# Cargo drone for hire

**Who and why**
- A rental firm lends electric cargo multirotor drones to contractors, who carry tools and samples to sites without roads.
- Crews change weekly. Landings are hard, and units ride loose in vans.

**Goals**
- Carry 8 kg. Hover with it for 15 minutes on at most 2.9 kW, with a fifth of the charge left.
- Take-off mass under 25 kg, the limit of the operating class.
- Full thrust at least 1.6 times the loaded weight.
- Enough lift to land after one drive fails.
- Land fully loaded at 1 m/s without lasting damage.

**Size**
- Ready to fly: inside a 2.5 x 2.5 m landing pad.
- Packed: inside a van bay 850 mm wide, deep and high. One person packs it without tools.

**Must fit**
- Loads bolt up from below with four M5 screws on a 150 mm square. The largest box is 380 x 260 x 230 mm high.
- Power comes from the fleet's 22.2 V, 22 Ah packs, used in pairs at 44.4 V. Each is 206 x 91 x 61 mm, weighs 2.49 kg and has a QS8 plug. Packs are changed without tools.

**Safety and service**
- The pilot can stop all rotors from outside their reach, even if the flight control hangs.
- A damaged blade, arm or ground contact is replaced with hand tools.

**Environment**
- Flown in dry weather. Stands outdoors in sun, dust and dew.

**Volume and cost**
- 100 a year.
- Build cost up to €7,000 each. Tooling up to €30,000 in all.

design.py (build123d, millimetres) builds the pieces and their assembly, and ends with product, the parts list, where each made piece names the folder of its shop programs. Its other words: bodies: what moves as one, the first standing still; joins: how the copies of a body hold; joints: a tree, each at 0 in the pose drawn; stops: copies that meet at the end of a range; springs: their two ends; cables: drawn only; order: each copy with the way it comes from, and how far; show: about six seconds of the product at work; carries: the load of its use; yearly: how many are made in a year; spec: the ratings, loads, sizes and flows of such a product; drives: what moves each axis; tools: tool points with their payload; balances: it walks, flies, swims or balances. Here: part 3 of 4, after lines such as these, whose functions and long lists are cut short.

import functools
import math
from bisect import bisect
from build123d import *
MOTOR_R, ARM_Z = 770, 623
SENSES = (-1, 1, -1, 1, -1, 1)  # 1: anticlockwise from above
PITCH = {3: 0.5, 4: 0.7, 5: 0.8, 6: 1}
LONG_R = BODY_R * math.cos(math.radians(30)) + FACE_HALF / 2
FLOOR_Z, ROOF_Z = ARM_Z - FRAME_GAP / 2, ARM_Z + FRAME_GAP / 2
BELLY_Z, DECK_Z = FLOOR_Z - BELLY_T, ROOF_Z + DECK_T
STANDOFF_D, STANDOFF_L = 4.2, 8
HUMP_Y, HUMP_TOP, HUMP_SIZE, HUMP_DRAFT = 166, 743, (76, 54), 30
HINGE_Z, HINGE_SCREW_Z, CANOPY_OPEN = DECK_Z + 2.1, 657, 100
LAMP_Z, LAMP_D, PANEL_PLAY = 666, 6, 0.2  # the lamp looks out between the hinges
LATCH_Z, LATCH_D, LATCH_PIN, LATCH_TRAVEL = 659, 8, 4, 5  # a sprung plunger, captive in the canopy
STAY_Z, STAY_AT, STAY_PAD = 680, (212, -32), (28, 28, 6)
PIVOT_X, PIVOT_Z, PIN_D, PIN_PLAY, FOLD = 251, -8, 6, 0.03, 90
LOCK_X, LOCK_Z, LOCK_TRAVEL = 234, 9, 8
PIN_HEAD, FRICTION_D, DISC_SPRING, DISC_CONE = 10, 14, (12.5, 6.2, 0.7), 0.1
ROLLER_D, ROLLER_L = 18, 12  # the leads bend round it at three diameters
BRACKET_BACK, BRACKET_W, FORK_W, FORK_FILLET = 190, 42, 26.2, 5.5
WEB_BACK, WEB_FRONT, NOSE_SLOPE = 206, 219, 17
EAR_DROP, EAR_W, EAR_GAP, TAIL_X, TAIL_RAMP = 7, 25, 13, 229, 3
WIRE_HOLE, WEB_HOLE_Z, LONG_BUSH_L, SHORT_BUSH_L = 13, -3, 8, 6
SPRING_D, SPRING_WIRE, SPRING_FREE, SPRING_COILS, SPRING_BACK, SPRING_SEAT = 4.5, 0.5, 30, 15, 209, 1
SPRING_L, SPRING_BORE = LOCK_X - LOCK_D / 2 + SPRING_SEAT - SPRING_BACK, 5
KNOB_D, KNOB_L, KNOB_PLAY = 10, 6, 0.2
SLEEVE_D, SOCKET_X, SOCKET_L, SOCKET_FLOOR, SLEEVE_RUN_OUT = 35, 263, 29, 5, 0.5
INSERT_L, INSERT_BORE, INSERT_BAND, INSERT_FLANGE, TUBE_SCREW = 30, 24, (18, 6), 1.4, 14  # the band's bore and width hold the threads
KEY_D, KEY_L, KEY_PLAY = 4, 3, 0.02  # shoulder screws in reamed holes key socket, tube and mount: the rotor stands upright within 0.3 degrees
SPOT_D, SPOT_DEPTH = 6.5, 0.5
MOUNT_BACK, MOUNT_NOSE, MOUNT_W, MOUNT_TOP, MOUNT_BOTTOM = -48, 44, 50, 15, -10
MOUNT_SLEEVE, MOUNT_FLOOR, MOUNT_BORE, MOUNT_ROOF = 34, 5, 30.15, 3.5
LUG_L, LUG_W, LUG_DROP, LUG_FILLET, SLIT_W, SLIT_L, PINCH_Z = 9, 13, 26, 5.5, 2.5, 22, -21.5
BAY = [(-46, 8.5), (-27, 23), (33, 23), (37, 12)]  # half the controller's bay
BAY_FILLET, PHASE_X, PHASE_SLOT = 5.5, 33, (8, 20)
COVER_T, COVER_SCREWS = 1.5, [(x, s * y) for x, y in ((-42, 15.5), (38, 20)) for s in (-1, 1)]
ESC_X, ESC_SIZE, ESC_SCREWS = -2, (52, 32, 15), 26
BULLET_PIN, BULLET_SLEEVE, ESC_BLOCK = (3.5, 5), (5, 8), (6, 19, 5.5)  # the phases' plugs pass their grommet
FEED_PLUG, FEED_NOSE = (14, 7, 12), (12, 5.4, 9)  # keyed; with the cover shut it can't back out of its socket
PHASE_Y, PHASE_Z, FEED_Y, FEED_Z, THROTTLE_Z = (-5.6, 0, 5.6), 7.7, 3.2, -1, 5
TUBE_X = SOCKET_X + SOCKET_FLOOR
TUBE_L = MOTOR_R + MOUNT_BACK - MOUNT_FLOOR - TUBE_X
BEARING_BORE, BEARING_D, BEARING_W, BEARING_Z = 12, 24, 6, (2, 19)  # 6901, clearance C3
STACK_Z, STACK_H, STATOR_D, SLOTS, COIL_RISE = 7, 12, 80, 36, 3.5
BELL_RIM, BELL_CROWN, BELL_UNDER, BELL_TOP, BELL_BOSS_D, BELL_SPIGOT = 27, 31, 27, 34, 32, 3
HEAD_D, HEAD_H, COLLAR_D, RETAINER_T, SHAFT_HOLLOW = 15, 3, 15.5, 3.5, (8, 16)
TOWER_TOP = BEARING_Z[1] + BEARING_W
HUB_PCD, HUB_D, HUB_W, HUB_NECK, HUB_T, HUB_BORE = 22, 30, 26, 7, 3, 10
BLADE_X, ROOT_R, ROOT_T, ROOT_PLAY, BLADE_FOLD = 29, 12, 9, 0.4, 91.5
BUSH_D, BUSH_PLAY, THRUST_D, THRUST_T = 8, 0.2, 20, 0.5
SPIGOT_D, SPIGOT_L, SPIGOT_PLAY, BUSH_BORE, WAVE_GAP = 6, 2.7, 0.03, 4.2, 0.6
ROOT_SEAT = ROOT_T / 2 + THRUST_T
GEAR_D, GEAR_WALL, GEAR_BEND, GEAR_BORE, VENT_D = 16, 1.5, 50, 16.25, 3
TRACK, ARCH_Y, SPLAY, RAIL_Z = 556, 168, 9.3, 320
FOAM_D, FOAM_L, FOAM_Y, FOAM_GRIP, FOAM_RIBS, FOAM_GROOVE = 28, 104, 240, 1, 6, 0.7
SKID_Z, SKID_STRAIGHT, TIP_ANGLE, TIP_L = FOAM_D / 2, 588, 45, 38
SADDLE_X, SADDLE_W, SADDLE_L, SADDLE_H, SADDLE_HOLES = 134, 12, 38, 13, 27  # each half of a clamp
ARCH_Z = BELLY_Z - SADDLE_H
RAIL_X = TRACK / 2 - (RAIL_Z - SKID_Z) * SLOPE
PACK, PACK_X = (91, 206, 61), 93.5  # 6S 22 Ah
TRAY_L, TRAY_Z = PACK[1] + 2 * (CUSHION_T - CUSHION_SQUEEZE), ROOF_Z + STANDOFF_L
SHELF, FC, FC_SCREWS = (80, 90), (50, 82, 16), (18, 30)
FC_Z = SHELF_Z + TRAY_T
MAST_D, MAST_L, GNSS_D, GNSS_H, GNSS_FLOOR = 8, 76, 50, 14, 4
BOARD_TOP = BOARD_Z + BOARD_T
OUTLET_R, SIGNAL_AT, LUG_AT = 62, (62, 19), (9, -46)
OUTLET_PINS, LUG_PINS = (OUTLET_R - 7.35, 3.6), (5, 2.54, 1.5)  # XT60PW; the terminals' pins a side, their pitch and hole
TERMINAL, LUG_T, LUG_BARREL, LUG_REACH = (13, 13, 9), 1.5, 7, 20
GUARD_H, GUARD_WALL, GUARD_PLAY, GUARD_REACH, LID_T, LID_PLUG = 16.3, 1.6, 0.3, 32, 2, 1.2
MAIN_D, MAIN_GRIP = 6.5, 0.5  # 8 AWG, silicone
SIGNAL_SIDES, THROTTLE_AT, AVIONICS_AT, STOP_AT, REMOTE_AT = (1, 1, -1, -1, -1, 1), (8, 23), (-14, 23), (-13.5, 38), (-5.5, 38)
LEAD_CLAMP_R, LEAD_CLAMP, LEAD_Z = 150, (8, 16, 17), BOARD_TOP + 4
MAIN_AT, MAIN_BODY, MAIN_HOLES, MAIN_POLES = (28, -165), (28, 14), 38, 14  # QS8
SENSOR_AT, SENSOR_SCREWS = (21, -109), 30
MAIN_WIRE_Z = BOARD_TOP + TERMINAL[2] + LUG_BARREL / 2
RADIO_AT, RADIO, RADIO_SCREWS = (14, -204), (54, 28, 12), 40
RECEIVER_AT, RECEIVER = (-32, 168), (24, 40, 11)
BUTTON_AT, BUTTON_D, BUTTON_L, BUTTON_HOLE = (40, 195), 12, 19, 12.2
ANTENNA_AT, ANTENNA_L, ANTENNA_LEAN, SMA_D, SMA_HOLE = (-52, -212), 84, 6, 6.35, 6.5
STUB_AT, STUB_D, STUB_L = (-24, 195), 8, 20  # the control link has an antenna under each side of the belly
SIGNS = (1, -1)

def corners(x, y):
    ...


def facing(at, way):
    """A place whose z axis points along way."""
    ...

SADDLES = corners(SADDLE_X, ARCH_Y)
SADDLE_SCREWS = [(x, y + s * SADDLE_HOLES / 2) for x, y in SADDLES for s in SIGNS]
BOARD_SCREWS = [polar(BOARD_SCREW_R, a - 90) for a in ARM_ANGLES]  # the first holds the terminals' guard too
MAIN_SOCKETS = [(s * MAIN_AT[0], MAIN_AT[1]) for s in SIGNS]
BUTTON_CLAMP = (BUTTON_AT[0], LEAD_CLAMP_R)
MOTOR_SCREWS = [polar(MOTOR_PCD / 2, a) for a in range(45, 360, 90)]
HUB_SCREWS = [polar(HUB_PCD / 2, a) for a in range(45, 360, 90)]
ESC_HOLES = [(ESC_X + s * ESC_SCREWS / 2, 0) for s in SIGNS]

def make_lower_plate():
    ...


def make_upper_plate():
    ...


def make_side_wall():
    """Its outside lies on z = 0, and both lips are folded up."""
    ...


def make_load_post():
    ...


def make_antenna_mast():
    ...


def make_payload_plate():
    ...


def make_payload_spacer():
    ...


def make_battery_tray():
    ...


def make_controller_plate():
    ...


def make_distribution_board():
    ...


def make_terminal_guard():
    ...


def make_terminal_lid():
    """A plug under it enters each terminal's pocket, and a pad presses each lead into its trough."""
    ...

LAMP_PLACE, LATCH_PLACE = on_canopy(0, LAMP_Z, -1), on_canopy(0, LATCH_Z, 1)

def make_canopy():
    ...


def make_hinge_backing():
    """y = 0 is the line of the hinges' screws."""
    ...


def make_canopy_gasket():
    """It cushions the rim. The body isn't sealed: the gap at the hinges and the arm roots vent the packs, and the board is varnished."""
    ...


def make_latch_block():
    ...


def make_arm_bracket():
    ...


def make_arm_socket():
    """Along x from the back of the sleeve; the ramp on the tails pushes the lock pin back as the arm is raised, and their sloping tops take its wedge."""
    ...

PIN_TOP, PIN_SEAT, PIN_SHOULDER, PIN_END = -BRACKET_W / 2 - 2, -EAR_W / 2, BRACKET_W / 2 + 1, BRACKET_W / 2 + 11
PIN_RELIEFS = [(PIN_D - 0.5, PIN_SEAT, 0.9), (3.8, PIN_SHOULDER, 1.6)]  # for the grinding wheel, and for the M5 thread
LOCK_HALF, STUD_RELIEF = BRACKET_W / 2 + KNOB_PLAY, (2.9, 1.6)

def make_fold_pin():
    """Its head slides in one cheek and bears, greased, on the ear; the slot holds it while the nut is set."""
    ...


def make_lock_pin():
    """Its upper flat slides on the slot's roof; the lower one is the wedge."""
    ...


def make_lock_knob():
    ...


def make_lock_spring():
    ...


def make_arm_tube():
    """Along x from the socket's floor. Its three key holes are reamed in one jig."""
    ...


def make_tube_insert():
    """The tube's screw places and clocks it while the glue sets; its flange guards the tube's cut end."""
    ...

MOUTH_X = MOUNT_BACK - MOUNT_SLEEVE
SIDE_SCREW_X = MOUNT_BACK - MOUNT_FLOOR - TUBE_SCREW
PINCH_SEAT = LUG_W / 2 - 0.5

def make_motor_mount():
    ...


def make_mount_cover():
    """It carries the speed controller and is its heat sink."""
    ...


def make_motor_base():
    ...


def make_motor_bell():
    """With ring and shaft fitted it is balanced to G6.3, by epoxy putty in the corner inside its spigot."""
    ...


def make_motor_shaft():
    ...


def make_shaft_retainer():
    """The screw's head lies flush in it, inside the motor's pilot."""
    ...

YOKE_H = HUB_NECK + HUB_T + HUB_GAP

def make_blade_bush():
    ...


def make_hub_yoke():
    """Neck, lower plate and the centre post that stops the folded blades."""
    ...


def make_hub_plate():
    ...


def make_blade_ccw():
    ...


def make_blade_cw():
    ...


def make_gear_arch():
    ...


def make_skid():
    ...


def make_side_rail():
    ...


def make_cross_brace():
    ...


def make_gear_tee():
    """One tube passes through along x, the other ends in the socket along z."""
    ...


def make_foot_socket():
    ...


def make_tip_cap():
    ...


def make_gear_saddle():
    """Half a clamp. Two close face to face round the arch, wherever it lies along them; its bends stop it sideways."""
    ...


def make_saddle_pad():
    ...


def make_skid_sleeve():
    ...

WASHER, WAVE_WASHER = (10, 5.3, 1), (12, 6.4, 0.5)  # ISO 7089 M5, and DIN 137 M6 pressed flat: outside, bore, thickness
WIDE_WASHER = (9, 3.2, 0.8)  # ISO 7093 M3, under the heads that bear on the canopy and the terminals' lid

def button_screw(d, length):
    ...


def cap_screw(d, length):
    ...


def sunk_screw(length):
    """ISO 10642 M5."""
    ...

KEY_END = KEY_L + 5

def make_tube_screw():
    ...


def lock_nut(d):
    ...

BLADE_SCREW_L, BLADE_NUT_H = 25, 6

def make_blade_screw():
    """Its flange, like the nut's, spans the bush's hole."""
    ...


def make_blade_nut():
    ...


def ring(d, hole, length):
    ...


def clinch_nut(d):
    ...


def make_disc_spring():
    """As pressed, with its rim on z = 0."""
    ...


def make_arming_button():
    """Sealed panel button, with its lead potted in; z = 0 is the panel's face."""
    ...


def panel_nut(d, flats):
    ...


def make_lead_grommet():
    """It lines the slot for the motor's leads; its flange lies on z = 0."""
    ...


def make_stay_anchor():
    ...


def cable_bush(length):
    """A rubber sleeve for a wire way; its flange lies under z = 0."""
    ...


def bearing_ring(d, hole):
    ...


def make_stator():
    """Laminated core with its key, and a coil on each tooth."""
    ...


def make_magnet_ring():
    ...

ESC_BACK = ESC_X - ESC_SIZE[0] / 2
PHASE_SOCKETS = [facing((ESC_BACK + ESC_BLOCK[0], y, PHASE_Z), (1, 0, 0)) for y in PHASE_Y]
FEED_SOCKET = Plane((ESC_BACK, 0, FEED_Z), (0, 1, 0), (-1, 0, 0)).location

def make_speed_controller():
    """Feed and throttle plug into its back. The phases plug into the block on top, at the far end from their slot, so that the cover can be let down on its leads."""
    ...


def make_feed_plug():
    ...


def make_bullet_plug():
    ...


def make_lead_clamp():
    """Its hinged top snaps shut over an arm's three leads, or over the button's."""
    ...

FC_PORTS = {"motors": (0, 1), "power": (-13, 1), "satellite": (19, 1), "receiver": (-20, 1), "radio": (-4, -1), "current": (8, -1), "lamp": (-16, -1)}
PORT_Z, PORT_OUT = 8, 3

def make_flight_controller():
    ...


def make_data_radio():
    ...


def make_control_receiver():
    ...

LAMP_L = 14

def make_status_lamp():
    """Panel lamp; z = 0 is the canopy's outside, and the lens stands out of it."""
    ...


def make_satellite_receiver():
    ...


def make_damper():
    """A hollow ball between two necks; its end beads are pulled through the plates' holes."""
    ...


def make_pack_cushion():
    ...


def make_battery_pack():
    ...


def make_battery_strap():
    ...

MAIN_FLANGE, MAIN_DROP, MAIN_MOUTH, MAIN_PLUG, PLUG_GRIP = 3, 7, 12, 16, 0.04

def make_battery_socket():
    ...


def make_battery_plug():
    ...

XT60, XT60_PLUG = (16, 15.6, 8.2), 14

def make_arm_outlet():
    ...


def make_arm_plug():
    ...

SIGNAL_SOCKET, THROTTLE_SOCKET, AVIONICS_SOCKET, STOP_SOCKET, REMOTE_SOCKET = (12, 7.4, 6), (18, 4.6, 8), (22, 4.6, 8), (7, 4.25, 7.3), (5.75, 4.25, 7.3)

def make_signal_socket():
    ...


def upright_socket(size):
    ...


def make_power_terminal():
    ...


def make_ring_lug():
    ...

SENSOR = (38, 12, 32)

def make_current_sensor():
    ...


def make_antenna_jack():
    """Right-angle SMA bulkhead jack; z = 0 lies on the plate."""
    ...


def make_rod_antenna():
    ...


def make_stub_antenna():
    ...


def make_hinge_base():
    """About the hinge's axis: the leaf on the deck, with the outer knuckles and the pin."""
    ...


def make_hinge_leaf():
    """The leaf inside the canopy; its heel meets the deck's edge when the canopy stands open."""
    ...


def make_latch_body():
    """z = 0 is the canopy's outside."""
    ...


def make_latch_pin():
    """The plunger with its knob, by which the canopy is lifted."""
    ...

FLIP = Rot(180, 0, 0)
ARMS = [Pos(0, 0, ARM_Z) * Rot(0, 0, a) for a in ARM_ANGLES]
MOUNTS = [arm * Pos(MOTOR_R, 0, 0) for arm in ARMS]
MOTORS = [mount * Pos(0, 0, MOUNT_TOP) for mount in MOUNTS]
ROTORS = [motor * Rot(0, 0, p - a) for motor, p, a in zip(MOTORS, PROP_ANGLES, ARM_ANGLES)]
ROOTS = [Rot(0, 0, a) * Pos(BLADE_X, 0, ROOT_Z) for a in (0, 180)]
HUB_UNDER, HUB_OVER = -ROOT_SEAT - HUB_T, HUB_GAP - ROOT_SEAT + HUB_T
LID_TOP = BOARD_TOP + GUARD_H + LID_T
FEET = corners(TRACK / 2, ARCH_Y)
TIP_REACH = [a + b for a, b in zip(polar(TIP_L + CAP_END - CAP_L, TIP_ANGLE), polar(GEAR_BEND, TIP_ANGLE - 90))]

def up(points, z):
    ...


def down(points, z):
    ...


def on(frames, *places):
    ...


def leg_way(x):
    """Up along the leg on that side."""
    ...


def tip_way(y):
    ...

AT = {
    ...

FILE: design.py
    "Tube screw": on(ARMS, *down([(TUBE_X + TUBE_SCREW, 0)], SPOT_DEPTH - SLEEVE_D / 2), *[facing((MOTOR_R + SIDE_SCREW_X, s * (SLEEVE_D / 2 - SPOT_DEPTH), 0), (0, s, 0)) for s in SIGNS]),
    "Motor mount": MOUNTS,
    "Pinch screw": on(MOUNTS, facing((MOUTH_X + LUG_L / 2, -PINCH_SEAT, PINCH_Z), (0, -1, 0))),
    "Mount cover": on(MOUNTS, Pos(0, 0, MOUNT_BOTTOM - COVER_T)),
    "Cover screw": on(MOUNTS, *down(COVER_SCREWS, MOUNT_BOTTOM - COVER_T)),
    "Speed controller": on(MOUNTS, Pos(ESC_X, 0, MOUNT_BOTTOM)),
    "Controller screw": on(MOUNTS, *down(ESC_HOLES, MOUNT_BOTTOM - COVER_T)),
    "Bullet plug": on(MOUNTS, *PHASE_SOCKETS),
    "Feed plug": on(MOUNTS, FEED_SOCKET),
    "Lead grommet": on(MOTORS, Pos(PHASE_X, 0, 0)),
    "Motor base": MOTORS,
    "Motor screw": on(MOTORS, *down(MOTOR_SCREWS, -MOUNT_ROOF)),
    "Stator": MOTORS,
    "Bearing outer ring": on(MOTORS, *[Pos(0, 0, z) for z in BEARING_Z]),
    "Bearing inner ring": on(MOTORS, *[Pos(0, 0, z) for z in BEARING_Z]),
    "Bearing spring": on(ROTORS, Pos(0, 0, TOWER_TOP)),
    "Motor shaft": ROTORS,
    "Shaft retainer": on(ROTORS, Pos(0, 0, BEARING_Z[0] - RETAINER_T)),
    "Shaft screw": on(ROTORS, Pos(0, 0, BEARING_Z[0] - RETAINER_T) * FLIP),
    "Motor bell": ROTORS,
    "Magnet ring": ROTORS,
    "Hub yoke": on(ROTORS, Pos(0, 0, BELL_TOP)),
    "Hub plate": on(ROTORS, Pos(0, 0, BELL_TOP + YOKE_H)),
    "Hub screw": on(ROTORS, *up(HUB_SCREWS, BELL_TOP + YOKE_H + HUB_T)),
    "Blade bush": on(on(ROTORS, *ROOTS), Pos(0, 0, -ROOT_SEAT)),
    "Thrust washer": on(on(ROTORS, *ROOTS), Pos(0, 0, -ROOT_SEAT), Pos(0, 0, ROOT_T / 2)),
    "Blade spring": on(on(ROTORS, *ROOTS), Pos(0, 0, ROOT_SEAT)),
    "Blade screw": on(on(ROTORS, *ROOTS), Pos(0, 0, HUB_OVER)),
    "Blade nut": on(on(ROTORS, *ROOTS), Pos(0, 0, HUB_UNDER) * FLIP),
    "Blade CW": on(ROTORS[0::2], *ROOTS),
    "Blade CCW": on(ROTORS[1::2], *ROOTS),
    "Gear arch": [Pos(0, s * ARCH_Y, ARCH_Z) for s in SIGNS],
    "Skid": [Pos(s * TRACK / 2, 0, SKID_Z) * Rot(0, 0, 90) for s in SIGNS],
    "Side rail": [Pos(s * RAIL_X, 0, RAIL_Z) * Rot(0, 0, 90) for s in SIGNS],
    "Cross brace": [Pos(0, 0, RAIL_Z)],
    "Gear tee": [Plane((x, y, RAIL_Z), leg_way(x), (0, -y, 0)).location for x, y in corners(RAIL_X, ARCH_Y)] + [Plane((s * RAIL_X, 0, RAIL_Z), (0, 1, 0), (-s, 0, 0)).location for s in SIGNS],
    "Foot socket": [Pos(x, y, SKID_Z) * Rot(0, -math.copysign(SPLAY, x), 0) for x, y in FEET],
    "Skid sleeve": [Pos(x, y, SKID_Z) * Rot(90, 0, 0) for x, y in corners(TRACK / 2, FOAM_Y)],
    "Tip cap": [facing((x, y, SKID_Z + GEAR_BEND + TIP_REACH[1]), tip_way(y)) for x, y in corners(TRACK / 2, SKID_STRAIGHT / 2 + TIP_REACH[0])],
    "Gear saddle": up(SADDLES, ARCH_Z) + down(SADDLES, ARCH_Z),
    "Saddle pad": up(SADDLES, ARCH_Z) + down(SADDLES, ARCH_Z),
    "Saddle nut": up(SADDLE_SCREWS, FLOOR_Z),
    "Saddle screw": down(SADDLE_SCREWS, ARCH_Z - SADDLE_H),
}


def copies(name, piece):
    return [place * piece for place in AT[name]]


if __name__ == "__main__":
    assembly = Compound(children=[
        *copies("Lower plate", make_lower_plate()),  # Lower plate
        *copies("Upper plate", make_upper_plate()),  # Upper plate
        *copies("Side wall", make_side_wall()),  # Side wall
        *copies("Wall nut", clinch_nut(3)),  # Wall nut
        *copies("Rim screw", button_screw(3, 6)),  # Rim screw
        *copies("Load post", make_load_post()),  # Load post
        *copies("Load post screw", button_screw(5, 10)),  # Load post screw
        *copies("Payload plate", make_payload_plate()),  # Payload plate
        *copies("Payload spacer", make_payload_spacer()),  # Payload spacer
        *copies("Payload screw", sunk_screw(20)),  # Payload screw
        *copies("Payload nut", clinch_nut(5)),  # Payload nut
        *copies("Deck nut", clinch_nut(3)),  # Deck nut
        *copies("Standoff", ring(STANDOFF_D, 3, STANDOFF_L)),  # Standoff
        *copies("Distribution board", make_distribution_board()),  # Distribution board
        *copies("Board screw", button_screw(3, 8)),  # Board screw
        *copies("Arm outlet", make_arm_outlet()),  # Arm outlet
        *copies("Arm plug", make_arm_plug()),  # Arm plug
        *copies("Signal socket", make_signal_socket()),  # Signal socket
        *copies("Throttle socket", upright_socket(THROTTLE_SOCKET)),  # Throttle socket
        *copies("Avionics socket", upright_socket(AVIONICS_SOCKET)),  # Avionics socket
        *copies("Stop socket", upright_socket(STOP_SOCKET)),  # Stop socket
        *copies("Receiver socket", upright_socket(REMOTE_SOCKET)),  # Receiver socket
        *copies("Power terminal", make_power_terminal()),  # Power terminal
        *copies("Ring lug", make_ring_lug()),  # Ring lug
        *copies("Terminal washer", ring(*WAVE_WASHER)),  # Terminal washer
        *copies("Terminal screw", button_screw(6, 8)),  # Terminal screw
        *copies("Terminal guard", make_terminal_guard()),  # Terminal guard
        *copies("Terminal lid", make_terminal_lid()),  # Terminal lid
        *copies("Lid washer", ring(*WIDE_WASHER)),  # Lid washer
        *copies("Lid screw", button_screw(3, 25)),  # Lid screw
        *copies("Lead clamp", make_lead_clamp()),  # Lead clamp
        *copies("Current sensor", make_current_sensor()),  # Current sensor
        *copies("Data radio", make_data_radio()),  # Data radio
        *copies("Module screw", button_screw(3, 6)),  # Module screw
        *copies("Antenna jack", make_antenna_jack()),  # Antenna jack
        *copies("Antenna nut", panel_nut(SMA_D, 8)),  # Antenna nut
        *copies("Rod antenna", make_rod_antenna()),  # Rod antenna
        *copies("Stub antenna", make_stub_antenna()),  # Stub antenna
        *copies("Arming button", make_arming_button()),  # Arming button
        *copies("Button nut", panel_nut(BUTTON_D, 14)),  # Button nut
        *copies("Battery tray", make_battery_tray()),  # Battery tray
        *copies("Tray screw", button_screw(3, 6)),  # Tray screw
        *copies("Pack cushion", make_pack_cushion()),  # Pack cushion
        *copies("Battery pack", make_battery_pack()),  # Battery pack
        *copies("Battery strap", make_battery_strap()),  # Battery strap
        *copies("Battery socket", make_battery_socket()),  # Battery socket
        *copies("Battery plug", make_battery_plug()),  # Battery plug
        *copies("Socket screw", button_screw(3, 8)),  # Socket screw
        *copies("Damper", make_damper()),  # Damper
        *copies("Controller plate", make_controller_plate()),  # Controller plate
        *copies("Flight controller", make_flight_controller()),  # Flight controller
        *copies("Control receiver", make_control_receiver()),  # Control receiver
        *copies("Antenna mast", make_antenna_mast()),  # Antenna mast
        *copies("Mast screw", button_screw(4, 10)),  # Mast screw
        *copies("Satellite receiver", make_satellite_receiver()),  # Satellite receiver
        *copies("Canopy", make_canopy()),  # Canopy
        *copies("Canopy gasket", make_canopy_gasket()),  # Canopy gasket
        *copies("Hinge base", make_hinge_base()),  # Hinge base
        *copies("Hinge leaf", make_hinge_leaf()),  # Hinge leaf
        *copies("Hinge base screw", button_screw(3, 6)),  # Hinge base screw
        *copies("Hinge backing", make_hinge_backing()),  # Hinge backing
        *copies("Hinge washer", ring(*WIDE_WASHER)),  # Hinge washer
        *copies("Hinge leaf screw", button_screw(3, 10)),  # Hinge leaf screw
        *copies("Hinge nut", lock_nut(3)),  # Hinge nut
        *copies("Status lamp", make_status_lamp()),  # Status lamp
        *copies("Lamp nut", panel_nut(LAMP_D, 8)),  # Lamp nut
        *copies("Latch block", make_latch_block()),  # Latch block
        *copies("Latch block screw", button_screw(3, 8)),  # Latch block screw
        *copies("Latch body", make_latch_body()),  # Latch body
        *copies("Latch pin", make_latch_pin()),  # Latch pin
        *copies("Latch nut", panel_nut(LATCH_D, 10)),  # Latch nut
        *copies("Stay anchor", make_stay_anchor()),  # Stay anchor
        *copies("Arm bracket", make_arm_bracket()),  # Arm bracket
        *copies("Bracket screw", button_screw(4, 10)),  # Bracket screw
        *copies("Fold pin", make_fold_pin()),  # Fold pin
        *copies("Friction washer", ring(FRICTION_D, PIN_D + 0.2, (FORK_W - EAR_W) / 2)),  # Friction washer
        *copies("Disc spring", make_disc_spring()),  # Disc spring
        *copies("Fold washer", ring(*WASHER)),  # Fold washer
        *copies("Fold nut", lock_nut(5)),  # Fold nut
        *copies("Lead roller", ring(ROLLER_D, PIN_D + 0.2, ROLLER_L)),  # Lead roller
        *copies("Lock pin", make_lock_pin()),  # Lock pin
        *copies("Lock knob", make_lock_knob()),  # Lock knob
        *copies("Lock spring", make_lock_spring()),  # Lock spring
        *copies("Arm socket", make_arm_socket()),  # Arm socket
        *copies("Bracket bush", cable_bush(LONG_BUSH_L)),  # Bracket bush
        *copies("Socket bush", cable_bush(SHORT_BUSH_L)),  # Socket bush
        *copies("Mount bush", cable_bush(LONG_BUSH_L)),  # Mount bush
        *copies("Arm tube", make_arm_tube()),  # Arm tube
        *copies("Tube insert", make_tube_insert()),  # Tube insert
        *copies("Tube screw", make_tube_screw()),  # Tube screw
        *copies("Motor mount", make_motor_mount()),  # Motor mount
        *copies("Pinch screw", cap_screw(3, 12)),  # Pinch screw
        *copies("Mount cover", make_mount_cover()),  # Mount cover
        *copies("Cover screw", button_screw(3, 8)),  # Cover screw
        *copies("Speed controller", make_speed_controller()),  # Speed controller
        *copies("Controller screw", button_screw(3, 6)),  # Controller screw
        *copies("Bullet plug", make_bullet_plug()),  # Bullet plug
        *copies("Feed plug", make_feed_plug()),  # Feed plug
        *copies("Lead grommet", make_lead_grommet()),  # Lead grommet
        *copies("Motor base", make_motor_base()),  # Motor base
        *copies("Motor screw", button_screw(4, 10)),  # Motor screw
        *copies("Stator", make_stator()),  # Stator
        *copies("Bearing outer ring", bearing_ring(BEARING_D, 16.4)),  # Bearing outer ring
        *copies("Bearing inner ring", bearing_ring(15.8, BEARING_BORE)),  # Bearing inner ring
        *copies("Bearing spring", ring(COLLAR_D, BEARING_BORE + 0.4, BELL_UNDER - TOWER_TOP)),  # Bearing spring
        *copies("Motor shaft", make_motor_shaft()),  # Motor shaft
        *copies("Shaft retainer", make_shaft_retainer()),  # Shaft retainer
        *copies("Shaft screw", sunk_screw(12)),  # Shaft screw
        *copies("Motor bell", make_motor_bell()),  # Motor bell
        *copies("Magnet ring", make_magnet_ring()),  # Magnet ring
        *copies("Hub yoke", make_hub_yoke()),  # Hub yoke
        *copies("Hub plate", make_hub_plate()),  # Hub plate

        *copies("Hub screw", button_screw(3, 30)),  # Hub screw
        *copies("Blade bush", make_blade_bush()),  # Blade bush
        *copies("Thrust washer", ring(THRUST_D, BUSH_D + BUSH_PLAY, THRUST_T)),  # Thrust washer
        *copies("Blade spring", ring(THRUST_D, BUSH_D + 2 * BUSH_PLAY, WAVE_GAP)),  # Blade spring
        *copies("Blade screw", make_blade_screw()),  # Blade screw
        *copies("Blade nut", make_blade_nut()),  # Blade nut
        *copies("Blade CW", make_blade_cw()),  # Blade CW
        *copies("Blade CCW", make_blade_ccw()),  # Blade CCW
        *copies("Gear arch", make_gear_arch()),  # Gear arch
        *copies("Skid", make_skid()),  # Skid
        *copies("Side rail", make_side_rail()),  # Side rail
        *copies("Cross brace", make_cross_brace()),  # Cross brace
        *copies("Gear tee", make_gear_tee()),  # Gear tee
        *copies("Foot socket", make_foot_socket()),  # Foot socket
        *copies("Skid sleeve", make_skid_sleeve()),  # Skid sleeve
        *copies("Tip cap", make_tip_cap()),  # Tip cap
        *copies("Gear saddle", make_gear_saddle()),  # Gear saddle
        *copies("Saddle pad", make_saddle_pad()),  # Saddle pad
        *copies("Saddle nut", clinch_nut(4)),  # Saddle nut
        *copies("Saddle screw", cap_screw(4, 30)),  # Saddle screw
    ])


# ================================================================ product
SIX = range(len(ARMS))
UP, DOWN = (0, 0, 1), (0, 0, -1)
BLACK, RED, SILVER, STEEL = "#1c2226 anodised aluminium", "#8e1424 anodised aluminium", "aluminium", "stainless steel"
ALLOY, HARD_ALLOY, BENT_ALLOY = "aluminium 6061-T6", "aluminium 7075-T6", "aluminium 5052-H32"
STAINLESS, PIN_STEEL = "stainless steel 303", "stainless steel 420"


def every(*pieces):
    return [f"{piece}-{n + 1}" for piece in pieces for n in range(len(AT[piece]))]


def of(k, *pieces):
    """The copies of these pieces on arm k."""
    return [name for piece in pieces for name in every(piece)[k * len(AT[piece]) // 6:(k + 1) * len(AT[piece]) // 6]]


def one(k, piece, n=0):
    return of(k, piece)[n]


def blade_of(k, n):
    return f"Blade {'CCW' if SENSES[k] > 0 else 'CW'}-{k // 2 * 2 + n + 1}"


def spot(frame, x=0, y=0, z=0):
    return [round(v, 4) for v in (frame * Pos(x, y, z)).position]


def way(frame, x=0, y=0, z=0):
    return [round(v, 6) for v in (Rot(*frame.orientation) * Pos(Vector(x, y, z).normalized())).position]


def made(name, material, finish, **more):
    return {name: {"folder": name.lower().replace(" ", "_"), "material": material, "finish": finish, **more}}


def unit(name, what, finish, material, grams, **more):
    return {name: {"bought": what, "finish": finish, "material": material, "grams": grams, **more}}


def thread(d, start, end, male=False, pitch=None):
    return {"male": male, "d": d, "pitch": pitch or PITCH[d], "from": list(start), "to": list(end)}


def m3_holes(points, depth=6):
    return [thread(3, (x, y, 0), (x, y, depth)) for x, y in points]


STANDARD = {
    "ISO7380 M3x6": ["Rim screw", "Module screw", "Tray screw", "Hinge base screw", "Controller screw"],
    "ISO7380 M3x8": ["Board screw", "Socket screw", "Latch block screw", "Cover screw"], "ISO7380 M3x10": ["Hinge leaf screw"],
    "ISO7380 M3x25": ["Lid screw"], "ISO7380 M3x30": ["Hub screw"], "ISO7380 M4x10": ["Mast screw", "Bracket screw", "Motor screw"],
    "ISO7380 M5x10": ["Load post screw"], "ISO7380 M6x8": ["Terminal screw"], "ISO10642 M5x12": ["Shaft screw"], "ISO10642 M5x20": ["Payload screw"],
    "ISO4762 M3x12": ["Pinch screw"], "ISO4762 M4x30": ["Saddle screw"], "ISO10511 M3": ["Hinge nut"], "ISO7040 M5": ["Fold nut"],
    "ISO7089 M5": ["Fold washer"], "DIN137 M6": ["Terminal washer"],
    "CLINCH M3": ["Deck nut", "Wall nut"], "CLINCH M4": ["Saddle nut"], "CLINCH M5": ["Payload nut"], "STANDOFF M3x8": ["Standoff"],
    "BEARING 6901": ["Bearing inner ring", "Bearing outer ring"],
}
MOTOR_SET = "frameless outrunner motor set 8012, 36 slots, 42 poles, 120 rpm/V, 44.4 V, 1400 W"
LONG_BUSH = f"rubber grommet for a 13 hole, {LONG_BUSH_L} long"
LARGE_WASHER = "large washer ISO 7093 M3, 3.2 x 9 x 0.8"
HINGE_SET = "brass friction hinge 38 mm, torque 0.7 N m, opens 100 degrees"
PLUNGER = "spring-loaded indexing plunger M8x0.75 with knob, pin 4, stroke 5, 5 to 12 N"

PIECES = {
    **made("Lower plate", HARD_ALLOY, BLACK), **made("Upper plate", HARD_ALLOY, BLACK), **made("Side wall", BENT_ALLOY, BLACK),
    **made("Load post", ALLOY, BLACK), **made("Payload plate", ALLOY, BLACK), **made("Payload spacer", ALLOY, BLACK),
    **made("Battery tray", BENT_ALLOY, BLACK), **made("Controller plate", BENT_ALLOY, BLACK),
    **made("Antenna mast", ALLOY, BLACK), **made("Latch block", ALLOY, BLACK), **made("Distribution board", "FR4", "green"),
    **made("Terminal guard", "PA12", "black plastic"), **made("Terminal lid", "PA12", "black plastic"),
    **made("Canopy", "ASA", "#dfeaee plastic"), **made("Hinge backing", ALLOY, BLACK), **made("Canopy gasket", "foam", "black foam"),
    **made("Arm bracket", HARD_ALLOY, BLACK), **made("Arm socket", HARD_ALLOY, BLACK),
    **made("Fold pin", PIN_STEEL, STEEL, threads=[thread(5, (0, 0, PIN_SHOULDER + PIN_RELIEFS[1][2]), (0, 0, PIN_END), True)]),
    **made("Lock pin", PIN_STEEL, STEEL, threads=[thread(4, (0, 0, s * (LOCK_HALF + STUD_RELIEF[1])), (0, 0, s * (LOCK_HALF + KNOB_L)), True) for s in SIGNS]),
    **made("Lock knob", ALLOY, "#c8281e anodised aluminium", threads=[thread(4, (0, 0, 0), (0, 0, KNOB_L))]),
    **made("Lock spring", "stainless steel 304", STEEL),
    **made("Tube insert", ALLOY, SILVER),
    **made("Motor mount", ALLOY, RED), **made("Mount cover", ALLOY, RED),
    **made("Motor base", ALLOY, BLACK), **made("Motor bell", ALLOY, BLACK), **made("Motor shaft", STAINLESS, STEEL),
    **made("Shaft retainer", STAINLESS, STEEL),
    **made("Hub yoke", ALLOY, BLACK), **made("Hub plate", ALLOY, BLACK), **made("Blade bush", STAINLESS, STEEL),
    **made("Blade CW", "PA6-GF30", "#2b3a4a plastic"), **made("Blade CCW", "PA6-GF30", "#2b3a4a plastic"),
    **made("Gear arch", ALLOY, SILVER), **made("Skid", ALLOY, SILVER), **made("Side rail", ALLOY, SILVER), **made("Cross brace", ALLOY, SILVER),
    **made("Gear tee", ALLOY, SILVER), **made("Foot socket", ALLOY, SILVER), **made("Gear saddle", ALLOY, BLACK),
    **made("Skid sleeve", "foam", "black foam"),
    **{name: {"bought": size} for size, names in STANDARD.items() for name in names},
    **unit("Stator", MOTOR_SET, "copper", "copper", 205),
    **unit("Magnet ring", MOTOR_SET, "#10201f paint", "steel", 102),
    **unit("Speed controller", "brushless speed controller 60 A, 6-14S, potted, with a keyed feed socket and three bullet sockets, limits set to 33 A and 4000 rpm", "black plastic", "aluminium", 65,
           threads=m3_holes([(x - ESC_X, y) for x, y in ESC_HOLES])),
    **unit("Bullet plug", "gold-plated bullet plug 3.5 mm, 50 A, sleeved", "black plastic", "brass", 0.7),
    **unit("Feed plug", "polarised two-pole plug 60 A with snap-in 3.5 mm contacts", "#2a56a8 plastic", "PA6", 3),
    **unit("Arm tube", "roll-wrapped carbon tube 30 x 27, supplied cut and drilled", "#232b31 plastic", "carbon fibre laminate", 93),
    **unit("Tube screw", "low-head shoulder screw M3, shoulder 4 x 3", STEEL, STAINLESS, 0.9, threads=[thread(3, (0, 0, -KEY_L), (0, 0, -KEY_END), True)]),
    **unit("Friction washer", "friction washer 6.2 x 14 x 0.6", "#4a3a2a plastic", "phenolic laminate", 0.1),
    **unit("Disc spring", "disc spring DIN 2093 A 12.5 x 6.2 x 0.7, 1.0 high, pressed to 0.8", STEEL, "stainless spring steel 301", 0.5),
    **unit("Lead roller", "nylon spacer 6.2 x 18 x 12", "white plastic", "PA6", 3),
    **unit("Bearing spring", "wave spring washer 12.4 x 15.5, 3 high, 30 N pressed to 2", STEEL, "stainless spring steel 301", 0.3),
    **unit("Thrust washer", "nylon shim washer 8.2 x 20 x 0.5", "black plastic", "PA6", 0.15),
    **unit("Blade spring", "wave spring 8.4 x 20 x 0.25, three waves, 1.5 high, 45 N/mm, 40 N pressed to 0.6", STEEL, "stainless spring steel 301", 0.5),
    **unit("Blade screw", "flanged button head socket screw M4x25, class 10.9, flange 9.4", "zinc steel", "steel", 3.1, threads=[thread(4, (0, 0, 0), (0, 0, -BLADE_SCREW_L), True)]),
    **unit("Blade nut", "flanged nylon-insert lock nut M4, flange 10", "zinc steel", "steel", 1.4, threads=[thread(4, (0, 0, 0), (0, 0, BLADE_NUT_H))]),
    **unit("Bracket bush", LONG_BUSH, "black rubber", "rubber", 1), **unit("Mount bush", LONG_BUSH, "black rubber", "rubber", 1),
    **unit("Socket bush", f"rubber grommet for a 13 hole, {SHORT_BUSH_L} long", "black rubber", "rubber", 0.6),
    **unit("Lead grommet", "rubber slot grommet 8 x 20, 3.5 long", "black rubber", "rubber", 0.4),
    **unit("Tip cap", "rubber end cap for 16 tube", "black rubber", "rubber", 2),
    **unit("Stay anchor", "bonding anchor pad 28 x 28", "white plastic", "ABS", 2),
    **unit("Saddle pad", "rubber strip 12 x 2, 60 Shore A", "black rubber", "rubber EPDM", 0.8),
    **unit("Pack cushion", "self-adhesive foam pad 40 x 14 x 10", "black foam", "foam", 0.6),
    **unit("Lead clamp", "screw-mount hinged cable clamp for 10 x 3.5, M3", "black plastic", "PA6", 2, threads=m3_holes([(0, 0)])),
    **unit("Battery pack", "lithium polymer pack 6S 22.2 V 22 Ah 25C with protection board and thermistor", "#27408b plastic", "lithium polymer", 2490),
    **unit("Battery strap", "hook-and-loop battery strap 20 mm", "black fabric", "fabric", 8, flexible=True),
    **unit("Battery socket", "QS8 anti-spark panel socket 110 A, 200 A peak", "#e0a81c plastic", "PA6", 22),
    **unit("Battery plug", "QS8 plug 110 A, 200 A peak", "#e0a81c plastic", "PA6", 20),
    **unit("Arm outlet", "XT60PW board socket 60 A", "#e8c020 plastic", "PA6", 4),
    **unit("Arm plug", "XT60 plug 60 A", "#e8c020 plastic", "PA6", 4),
    **unit("Signal socket", "JST XH side-entry header with plug, 2 poles", "white plastic", "PA6", 0.6),
    **unit("Throttle socket", "JST PH top-entry header with plug, 8 poles", "white plastic", "PA6", 0.6),
    **unit("Avionics socket", "JST PH top-entry header with plug, 10 poles", "white plastic", "PA6", 0.7),
    **unit("Stop socket", "JST GH top-entry header with latching plug, 3 poles", "white plastic", "PA6", 0.3),
    **unit("Receiver socket", "JST GH top-entry header with latching plug, 2 poles", "white plastic", "PA6", 0.2),
    **unit("Power terminal", "25-pin solder-in board terminal 13 x 13 with M6 thread, 180 A, 250 A peak", "tin", "brass", 12, threads=[thread(6, (0, 0, TERMINAL[2]), (0, 0, 1))]),
    **unit("Ring lug", "crimp ring lug M6 for 8 AWG", "tin", "copper", 4),
    **unit("Current sensor", "Hall current sensor 200 A, 5 V, 14 mm window", "#2a56a8 plastic", "PBT-GF30", 28, threads=m3_holes([(s * SENSOR_SCREWS / 2, 0) for s in SIGNS])),
    **unit("Flight controller", "flight controller 5 V 3 W with gyroscopes, accelerometers and barometer", "#d86a1c plastic", "ABS", 75, threads=m3_holes(corners(*FC_SCREWS))),
    **unit("Damper", "hollow silicone damping ball 13 x 10 for 7 holes, 0.4 N/mm", "#3a6ac8 rubber", "silicone", 0.7),
    **unit("Satellite receiver", "GNSS receiver with compass 5 V 0.5 W, two M4 holes", "black plastic", "ABS", 35),
    **unit("Data radio", "telemetry radio 900 MHz 5 V 2 W", "grey plastic", "aluminium", 30, threads=m3_holes([(s * RADIO_SCREWS / 2, 0) for s in SIGNS])),
    **unit("Control receiver", "radio control receiver 2.4 GHz 5 V 0.3 W, two antenna sockets, switched output", "black plastic", "ABS", 12),
    **unit("Status lamp", "panel LED lamp M6, three colours, 5 V 0.3 W, readable in sunlight", STEEL, "brass", 3, threads=[thread(LAMP_D, (0, 0, 0), (0, 0, -LAMP_L), True, 0.5)]),
    **unit("Lamp nut", "panel nut M6x0.5", "zinc steel", "brass", 0.4, threads=[thread(LAMP_D, (0, 0, 0), (0, 0, -2), pitch=0.5)]),
    **unit("Arming button", "sealed latching panel push button M12, changeover contact 24 V 2 A, potted lead", STEEL, "stainless steel 304", 7, threads=[thread(BUTTON_D, (0, 0, 0), (0, 0, -11), True, 1)]),
    **unit("Button nut", "panel nut M12x1", "zinc steel", "brass", 1, threads=[thread(BUTTON_D, (0, 0, 0), (0, 0, -2), pitch=1)]),
    **unit("Antenna jack", "SMA right-angle bulkhead jack", "brass", "brass", 5, threads=[thread(SMA_D, (0, 0, 0), (0, 0, -10), True, 0.7)]),
    **unit("Antenna nut", "SMA nut 1/4-36", "brass", "brass", 0.4, threads=[thread(SMA_D, (0, 0, 0), (0, 0, -2), pitch=0.7)]),
    **unit("Rod antenna", "rod antenna 900 MHz with SMA plug", "black plastic", "ABS", 8, threads=[thread(SMA_D, (0, 0, 0), (0, 0, -7), pitch=0.7)]),
    **unit("Stub antenna", "stub antenna 2.4 GHz with SMA plug", "black plastic", "ABS", 3, threads=[thread(SMA_D, (0, 0, 0), (0, 0, -7), pitch=0.7)]),
    **unit("Hinge washer", LARGE_WASHER, STEEL, "stainless steel 304", 0.35), **unit("Lid washer", LARGE_WASHER, STEEL, "stainless steel 304", 0.35),
    **unit("Hinge base", HINGE_SET, "brass", "brass", 7), **unit("Hinge leaf", HINGE_SET, "brass", "brass", 7),
    **unit("Latch body", PLUNGER, STEEL, STAINLESS, 6, threads=[thread(LATCH_D, (0, 0, 0), (0, 0, -LATCH_TRAVEL), True, 0.75)]), **unit("Latch pin", PLUNGER, "black plastic", STAINLESS, 5),
    **unit("Latch nut", "panel nut M8x0.75", "zinc steel", "brass", 0.6, threads=[thread(LATCH_D, (0, 0, 0), (0, 0, -2), pitch=0.75)]),
}

BODIES = {"frame": ["Lower plate-1"], "latch": every("Latch pin"),
          "canopy": every("Canopy", "Hinge backing", "Hinge leaf", "Hinge washer", "Hinge leaf screw", "Hinge nut", "Status lamp", "Lamp nut", "Latch body", "Latch nut", "Stay anchor")}
LATCH_WAY = way(LATCH_PLACE, 0, 0, 1)
JOINTS = [
    # The hinges' 1.4 N m and its own 0.6 N m hold the open canopy against 9 N at its middle, a wind of 9 m/s.
    {"name": "canopy", "type": "hinge", "on": "frame", "moves": "canopy", "at": [0, -LONG_R, HINGE_Z], "axis": [1, 0, 0], "range": [0, CANOPY_OPEN],
     "after": {"latch": LATCH_TRAVEL}, "holds_by": ["Hinge base-1", "Hinge leaf-1"]},
    {"name": "latch", "type": "slide", "on": "canopy", "moves": "latch", "at": spot(LATCH_PLACE), "axis": LATCH_WAY, "range": [0, LATCH_TRAVEL], "holds_by": ["Latch body-1", "Latch pin-1"]},
]
STOPS = [{"joint": "canopy", "at": 0, "between": ["Canopy-1", "Canopy gasket-1"]}, {"joint": "canopy", "at": CANOPY_OPEN, "between": ["Hinge leaf-1", "Upper plate-1"]}]
STOPS += [{"joint": "latch", "at": end, "between": ["Latch pin-1", "Latch body-1"]} for end in (0, LATCH_TRAVEL)]
SPRINGS, DRIVES = [], []
ON_BOARD = every("Arm outlet", "Signal socket", "Throttle socket", "Avionics socket", "Stop socket", "Receiver socket", "Power terminal")
JOINS = [
    *[[name, one(k, "Side wall"), "press"] for k in SIX for name in of(k, "Wall nut")],
    *[[name, "Lower plate-1", "press"] for name in every("Saddle nut") + every("Standoff")[:len(BOARD_SCREWS)]],
    *[[name, "Upper plate-1", "press"] for name in every("Deck nut") + every("Standoff")[len(BOARD_SCREWS):]],
    *[[name, "Payload plate-1", "press"] for name in every("Payload nut")],
    *[[name, "Distribution board-1", "solder"] for name in ON_BOARD],
    # The plugs hold by their contact springs and pull out by hand
    *[[plug, socket, "press"] for plug, socket in zip(every("Arm plug", "Battery plug"), every("Arm outlet", "Battery socket"))],
    # The straps close with hook and loop
    *[[strap, f"Battery pack-{n // 2 + 1}", "tie"] for n, strap in enumerate(every("Battery strap"))],
    *[[strap, "Battery tray-1", "tie"] for strap in every("Battery strap")],
    ["Canopy gasket-1", "Upper plate-1", "glue"], ["Control receiver-1", "Upper plate-1", "glue"],  # both on adhesive tape
    ["Stay anchor-1", "Canopy-1", "glue"], ["Hinge backing-1", "Canopy-1", "glue"],
    *[[name, "Battery tray-1", "glue"] for name in every("Pack cushion")],
    *[[name, plate, "snap"] for name in every("Damper") for plate in ("Battery tray-1", "Controller plate-1")],
    *[[pad, saddle, "glue"] for pad, saddle in zip(every("Saddle pad"), every("Gear saddle"))],
    *[[pad, f"Gear arch-{n % 2 + 1}", "clamp"] for n, pad in enumerate(every("Saddle pad"))],
]
for n in range(len(FEET)):  # the gear is TIG welded
    arch, side = f"Gear arch-{n % 2 + 1}", n // 2 + 1
    JOINS += [[f"Gear tee-{n + 1}", arch, "weld"], [f"Gear tee-{n + 1}", f"Side rail-{side}", "weld"],
              [f"Foot socket-{n + 1}", arch, "weld"], [f"Foot socket-{n + 1}", f"Skid-{side}", "weld"],
              [f"Skid sleeve-{n + 1}", f"Skid-{side}", "press"], [f"Tip cap-{n + 1}", f"Skid-{side}", "press"]]
for side in (1, 2):
    JOINS += [[f"Gear tee-{side + 4}", f"Side rail-{side}", "weld"], [f"Gear tee-{side + 4}", "Cross brace-1", "weld"]]

for k in SIX:
    arm, rotor, lock, fold = f"arm {k + 1}", f"rotor {k + 1}", f"lock {k + 1}", f"fold {k + 1}"
    BODIES[lock] = of(k, "Lock pin", "Lock knob")
    BODIES[arm] = of(k, "Arm socket", "Socket bush", "Mount bush", "Lead grommet", "Arm tube", "Tube insert", "Tube screw", "Motor mount", "Pinch screw", "Mount cover", "Cover screw",
                     "Friction washer", "Speed controller", "Controller screw", "Bullet plug", "Feed plug", "Motor base", "Motor screw", "Stator", "Bearing outer ring")
    BODIES[rotor] = of(k, "Motor bell", "Magnet ring", "Motor shaft", "Bearing inner ring", "Bearing spring", "Shaft retainer", "Shaft screw",
                       "Hub yoke", "Hub plate", "Hub screw", "Blade bush", "Thrust washer", "Blade spring", "Blade screw", "Blade nut")
    JOINTS += [
        {"name": lock, "type": "slide", "on": "frame", "moves": lock, "at": spot(ARMS[k], LOCK_X, 0, LOCK_Z), "axis": way(ARMS[k], -1), "range": [0, LOCK_TRAVEL]},
        {"name": fold, "type": "hinge", "on": "frame", "moves": arm, "at": spot(ARMS[k], PIVOT_X, 0, PIVOT_Z), "axis": way(ARMS[k], 0, 1), "range": [0, FOLD],
         "after": {lock: LOCK_TRAVEL}, "holds_by": of(k, "Lock pin", "Arm socket")},
        {"name": rotor, "type": "hinge", "on": arm, "moves": rotor, "at": spot(MOTORS[k]), "axis": [0, 0, SENSES[k]]},
    ]
    STOPS += [{"joint": lock, "at": end, "between": of(k, "Lock pin", piece)} for end, piece in ((0, "Arm socket"), (LOCK_TRAVEL, "Arm bracket"))]
    STOPS += [{"joint": fold, "at": end, "between": of(k, "Arm socket", "Arm bracket")} for end in (0, FOLD)]
    for n, root in enumerate(ROOTS):
        name = f"blade {k + 1}{'ab'[n]}"
        BODIES[name] = [blade_of(k, n)]
        JOINTS.append({"name": name, "type": "hinge", "on": rotor, "moves": name, "at": spot(ROTORS[k] * root), "axis": list(UP), "range": [-BLADE_FOLD, BLADE_FOLD],
                       "holds_by": [one(k, "Thrust washer", 2 * n + 1), blade_of(k, n)]})
        STOPS += [{"joint": name, "at": s * BLADE_FOLD, "between": [blade_of(k, n), one(k, "Hub yoke")]} for s in SIGNS]
    SPRINGS.append({"copy": one(k, "Lock spring"), "from": ["frame", spot(ARMS[k], SPRING_BACK, 0, LOCK_Z)], "to": [lock, spot(ARMS[k], SPRING_BACK + SPRING_L, 0, LOCK_Z)]})
    # The torque goes from the magnets through the bell to the hub; the shaft's screw carries thrust only, and is thread-locked.
    # 0.08 N m an ampere: 23 A for good and 33 A briefly. Hovering with the full load asks 1.4 N m at 2900 rpm.
    DRIVES.append({"joint": rotor, "by": of(k, "Stator", "Magnet ring"), "rated": 1.8, "peak": 2.6, "speed": 24000})
    JOINS += [[*of(k, "Arm tube", "Arm socket"), "glue"], [*of(k, "Motor mount", "Arm tube"), "clamp"], [*of(k, "Stator", "Motor base"), "glue"],
              [*of(k, "Magnet ring", "Motor bell"), "glue"], [*of(k, "Motor shaft", "Motor bell"), "press"],
              *[[*of(k, *pair), "press"] for pair in (("Bracket bush", "Arm bracket"), ("Socket bush", "Arm socket"), ("Mount bush", "Motor mount"), ("Lead grommet", "Motor mount"))],
              [*of(k, "Friction washer", "Arm socket"), "glue"],
              *[[name, one(k, "Speed controller"), "press"] for name in of(k, "Bullet plug", "Feed plug")],
              *[[name, one(k, "Arm tube"), "glue"] for name in of(k, "Tube insert")],
              *[[name, one(k, "Motor base"), "press"] for name in of(k, "Bearing outer ring")]]


def cable(d, colour, *stops):
    """stops: body, frame, point and heading in that frame."""
    return {"d": d, "finish": f"{colour} rubber", "through": [[body, spot(frame, *point), way(frame, *heading)] for body, frame, point, heading in stops]}


def fixed(d, colour, *stops):
    return cable(d, colour, *[("frame", Pos(), point, heading) for point, heading in stops])


def port(name):
    x, side = FC_PORTS[name]
    return (x, side * (FC[1] / 2 + PORT_OUT), FC_Z + PORT_Z), (0, side, 0)


def port_down(name, r=13):
    """From a port of the flight controller, down through the tray."""
    (x, y, z), heading = port(name)
    return ((x, y, z), heading), ((x, y + r * heading[1], z - r), DOWN)


# Main rail, 44.4 V (50.4 V full): 65 A in hover at full load, 102 A at the drives' rated torque, and 180 A briefly, which the controllers' limits can't exceed.
#   Pack 1 and pack 2 lie in series through the two QS8 plugs and the link between their sockets, on 8 AWG; plus passes the Hall current sensor.
#   Both poles end in ring lugs, screwed to the distribution board's terminals inside their guard. Either plug cuts everything.
# Motors, 30 A each at most: 40 A fuse on the board -> outlet (XT60) -> 14 AWG pair through fold and tube -> speed controller -> three 16 AWG phase leads -> stator.
#   A fault in one arm opens that arm's fuse only. Each controller is set to 33 A in the phases and 4000 rpm, whatever the throttle and the packs' voltage.
#   The harness is threaded from the root outward; the pair's contacts then snap into the keyed feed plug, and its poles are tested against the XT60's.
#   All leads plug into the controller while the cover hangs under the mount.
#   The throttle signal runs flight controller -> stop gate on the board -> twisted lead between the pair. There are no brakes or encoders: the controllers sense back EMF.
#   Resistors hold the gate's inputs low, so that a flight controller that is starting or unplugged sends the speed controllers no pulses.
# Avionics rail, 5 V, 1.3 A drawn and 2 A at most: fused step-down regulator on the board -> flight controller, with the pack voltage from the board's divider.
#   A diode and a capacitor ahead of the regulator bridge the 10 ms in which an arm's fuse clears.
#   The flight controller feeds and reads the satellite receiver, control receiver, data radio, current sensor and status lamp, each on its own lead.
#   The control receiver has a coaxial lead to each stub antenna, the data radio one to the rod antenna.
# Stop: the gate cuts all six throttle lines, past the flight controller, and the speed controllers switch off. The latched button works it, and so does
#   the control receiver's switched output: the pilot holds the rotors stopped from outside their ring while anyone is at the aircraft.
#   Each has a latching plug of its own. The button is fed through 470 ohms on the board, so that a short in its lead draws 11 mA and leaves the 5 V rail standing.
#   Its changeover contact returns that feed as READY when released and as STOP when latched; a loose plug or a broken lead gives neither.
#   The flight controller reads READY and both stop lines on its power lead. It arms only with READY high, and only after it has seen each stop line
#   go high and low again since power-up; it disarms when either goes high, so that releasing a stop starts nothing. The status lamp shows which holds it.
CABLES, OUT, FORE, AFT = [], (1, 0, 0), (0, -1, 0), (0, 1, 0)
POWER_D, PHASE_D, SIGNAL_D, COAX_D, MAIN_BEND = 3.5, 3, 2.4, 1.8, 22
STAY_LOOP, STAY_BACK = (172, 118), (156, 70)
# Each arm's leads lie side by side, fast in their clamp. They wave in the tube with 40 to spare: the fold draws 17 of it round the roller.
RIBBON, WAVE, WAVE_PITCH, CRESTS = 3.05, 9.5, 38, 8
FOLD_WAY = [(LEAD_CLAMP_R - LEAD_CLAMP[0], LEAD_Z - ARM_Z), (LEAD_CLAMP_R + LEAD_CLAMP[0], LEAD_Z - ARM_Z), (WEB_BACK - 2, WEB_HOLE_Z + 1), (WEB_FRONT, WEB_HOLE_Z + 1),
            (PIVOT_X, PIVOT_Z + (ROLLER_D + POWER_D) / 2)]
TUBE_WAY = [(SOCKET_X - 1, 1.3), (TUBE_X + INSERT_L, 0), *[(TUBE_X + 2 * INSERT_L + n * WAVE_PITCH, WAVE * (-1) ** n) for n in range(CRESTS)], (TUBE_X + TUBE_L - INSERT_L, 0)]
PHASE_TAIL, PHASE_RISE = ESC_BACK + ESC_BLOCK[0] + BULLET_SLEEVE[1], PHASE_X + 1
for k in SIX:
    arm, frame, board = f"arm {k + 1}", ARMS[k], BOARD_TOP - ARM_Z
    plug, controller = OUTLET_R + XT60[0] / 2 + XT60_PLUG, MOTOR_R + ESC_BACK
    leads = [(POWER_D, colour, (plug, s * OUTLET_PINS[1], board + XT60[2] / 2), s * RIBBON, (controller - FEED_PLUG[2], s * FEED_Y, FEED_Z)) for s, colour in zip(SIGNS, ("red", "black"))]
    leads.append((SIGNAL_D, "white", (SIGNAL_AT[0] + SIGNAL_SOCKET[0] / 2, SIGNAL_SIDES[k] * SIGNAL_AT[1], board + 2.5), 0, (controller - PORT_OUT, 0, THROTTLE_Z)))
    for d, colour, start, y, end in leads:
        over = [((LEAD_CLAMP_R - 36, SIGNAL_SIDES[k] * RIBBON, LEAD_Z - ARM_Z + 5), (1, -0.2 * SIGNAL_SIDES[k], 0))] * (d == SIGNAL_D)
        past_plug = [(arm, frame, (MOTOR_R + BAY[0][0], 0, THROTTLE_Z - 1.3), OUT)] * (d == SIGNAL_D)
        CABLES.append(cable(d, colour, *[("frame", frame, *stop) for stop in [(start, OUT), *over, *[((x, y, z), OUT) for x, z in FOLD_WAY]]],
                            *[(arm, frame, (x, y, z), OUT) for x, z in TUBE_WAY], *past_plug, (arm, frame, end, OUT)))
    for y, colour in zip(PHASE_Y, ("red", "yellow", "black")):
        CABLES.append(cable(PHASE_D, colour, *[(arm, MOUNTS[k], (x, y, PHASE_Z), OUT) for x in (PHASE_TAIL, PHASE_RISE - 3 * PHASE_D)],
                            (arm, MOUNTS[k], (PHASE_RISE, y, PHASE_Z + 3 * PHASE_D), UP), (arm, MOTORS[k], (PHASE_RISE, y, STACK_Z - COIL_RISE), UP)))
PLUG_TOP, SOCKET_FOOT = DECK_Z + MAIN_MOUTH + MAIN_PLUG, DECK_Z - MAIN_DROP
for side, (x, y) in zip(SIGNS, MAIN_SOCKETS):
    for s, colour in zip(SIGNS, ("red", "black")):
        pole, z = x + s * MAIN_POLES / 2, PLUG_TOP + MAIN_BEND
        CABLES.append(fixed(MAIN_D, colour, ((pole + side * 35, -PACK[1] / 2, z), FORE), ((pole + side * 0.6 * MAIN_BEND, y + 0.8 * MAIN_BEND, z), (-side * 0.6, -0.8, 0)), ((pole, y, PLUG_TOP), DOWN)))
LINK_R, OUTER_POLE = MAIN_AT[0] - MAIN_POLES / 2, MAIN_AT[0] + MAIN_POLES / 2
RECEIVER_Y, RECEIVER_Z, STOP_TOP, UNDER_DECK = RECEIVER_AT[1] - RECEIVER[1] / 2 - PORT_OUT, DECK_Z + 6, BOARD_TOP + STOP_SOCKET[2], ROOF_Z - 4


def main_lead(s, colour):
    """From the outer pole of a battery socket to its lug."""
    return fixed(MAIN_D, colour, ((s * OUTER_POLE, MAIN_AT[1], SOCKET_FOOT), DOWN), ((s * (OUTER_POLE - 4), MAIN_AT[1] + MAIN_BEND, SOCKET_FOOT - MAIN_BEND), (-0.18 * s, 1, 0)),
                 ((s * SENSOR_AT[0], SENSOR_AT[1], MAIN_WIRE_Z), (-0.4 * s, 1, 0)), *[((s * LUG_AT[0], LUG_AT[1] - y, MAIN_WIRE_Z), AFT) for y in (GUARD_REACH, LUG_REACH)])


def from_receiver(x):
    """From the control receiver's socket, down through the deck's window."""
    return ((RECEIVER_AT[0] + x, RECEIVER_Y, RECEIVER_Z), FORE), ((RECEIVER_AT[0] + x, RECEIVER_Y - 7, RECEIVER_Z - 7), DOWN)


def to_board(name, socket):
    """From the flight controller, under the tray, into a socket on the board."""
    x, y, _ = port_down(name)[1][0]
    return *port_down(name), ((x, y, TRAY_Z - 2), DOWN), (((x + socket[0]) / 2, y - 13, TRAY_Z - 15), FORE), ((*socket, BOARD_TOP + AVIONICS_SOCKET[2]), DOWN)


CABLES += [
    main_lead(1, "red"), main_lead(-1, "black"),
    fixed(MAIN_D, "blue", ((LINK_R, MAIN_AT[1], SOCKET_FOOT), DOWN), ((0, MAIN_AT[1], SOCKET_FOOT - LINK_R), (-1, 0, 0)), ((-LINK_R, MAIN_AT[1], SOCKET_FOOT), UP)),
    fixed(3.2, "grey", *to_board("motors", THROTTLE_AT)), fixed(3.6, "red", *to_board("power", AVIONICS_AT)),
    # The button's sheathed three-core lead is fast in a clamp.
    fixed(POWER_D, "black", ((*STOP_AT, STOP_TOP), UP), ((STOP_AT[0], STOP_AT[1] + 11, STOP_TOP + 11), AFT), ((STOP_AT[0] + 14, STOP_AT[1] + 42, STOP_TOP + 11), (0.8, 1, 0)),
          *[((BUTTON_CLAMP[0], BUTTON_CLAMP[1] + s * LEAD_CLAMP[0] / 2, LEAD_Z), AFT) for s in (-1, 1)],
          ((BUTTON_AT[0], BUTTON_AT[1] - 11, BELLY_Z + BUTTON_L + 11), AFT), ((*BUTTON_AT, BELLY_Z + BUTTON_L), DOWN)),
    fixed(2, "orange", *from_receiver(2), ((RECEIVER_AT[0] + 2, RECEIVER_Y - 22, STOP_TOP + 7), FORE), ((REMOTE_AT[0], REMOTE_AT[1] + 7, STOP_TOP + 7), FORE),
          ((*REMOTE_AT, STOP_TOP), DOWN)),
    fixed(COAX_D, "brown", *from_receiver(-2), ((RECEIVER_AT[0], RECEIVER_Y + 15, FLOOR_Z + 8), AFT), ((STUB_AT[0], STUB_AT[1] - 9, FLOOR_Z + 6), AFT)),
    fixed(COAX_D, "brown", *from_receiver(-6), ((RECEIVER_AT[0] - 6, RECEIVER_Y - 13, UNDER_DECK - 1), FORE), ((-46, -90, UNDER_DECK), FORE), ((-42, -150, FLOOR_Z + 4), (0.2, -1, 0)),
          ((STUB_AT[0], 9 - STUB_AT[1], FLOOR_Z + 6), FORE)),
    fixed(3, "black", port("satellite"), ((6, HUMP_Y - 48, FC_Z + PORT_Z), AFT), ((0, HUMP_Y - 18, DECK_Z + MAST_L), UP)),
    fixed(SIGNAL_D, "white", port("receiver"), ((RECEIVER_AT[0] + 6, RECEIVER_Y, RECEIVER_Z), AFT)),
    fixed(SIGNAL_D, "grey", *port_down("radio"), ((-4, -57, ROOF_Z + 2), DOWN), ((-7, -67, LID_TOP + 3), FORE), ((-5, -85, LID_TOP + 3), FORE), ((-4, -140, FLOOR_Z + 4), FORE),
          ((RADIO_AT[0] - 18, RADIO_AT[1] + RADIO[1] / 2 + PORT_OUT, FLOOR_Z + 6), FORE)),
    fixed(SIGNAL_D, "yellow", *port_down("current"), ((8, -57, ROOF_Z + 2), DOWN), ((8, -67, LID_TOP + 3), FORE), ((8, SENSOR_AT[1] + SENSOR[1] / 2, FLOOR_Z + 28), FORE)),
    fixed(2.5, "black", ((RADIO_AT[0] - RADIO[0] / 2 - 4, ANTENNA_AT[1], FLOOR_Z + 6), (-1, 0, 0)), ((ANTENNA_AT[0] + 9, ANTENNA_AT[1], FLOOR_Z + 6), (-1, 0, 0))),
    # The lamp's four-core lead lies in a loop, which the opening canopy draws out.
    cable(3.2, "black", ("frame", Pos(), *port("lamp")), ("frame", Pos(), (0, MAIN_AT[1], DECK_Z + 14), FORE), ("frame", Pos(), (-14, -180, DECK_Z + 10), (-1, 0, 0)),
          *[("canopy", Pos(), (x, y, LAMP_Z - 6), heading) for x, y, heading in ((-38, -180, (-1, 0, 0)), (-50, -192, FORE), (-38, -204, OUT), (-12, -204, OUT))],
          ("canopy", LAMP_PLACE, (0, 0, -LAMP_L), UP)),
    # The canopy's stay, which carries no current: a wire rope, 355 long, with a ball end under the deck, lying slack beside the pack.
    {"d": 1.5, "finish": STEEL, "through": [["frame", [*STAY_AT, ROOF_Z], list(UP)], ["frame", [STAY_AT[0], STAY_AT[1] + 12, DECK_Z + 12], list(AFT)],
                                            ["frame", [*STAY_LOOP, DECK_Z + 20], [-1, 0, 0]], ["frame", [*STAY_BACK, DECK_Z + 28], list(FORE)],
                                            ["canopy", spot(AT["Stay anchor"][0], 0, 0, STAY_PAD[2]), list(OUT)]]},
]


def put(names, heading=UP, travel=40, **more):
    return {"put": [names] if isinstance(names, str) else names, "from": list(heading), "travel": travel, **more}


def group(name, first, *steps):
    return {"group": name, "steps": [{"put": [first]}, *steps]}
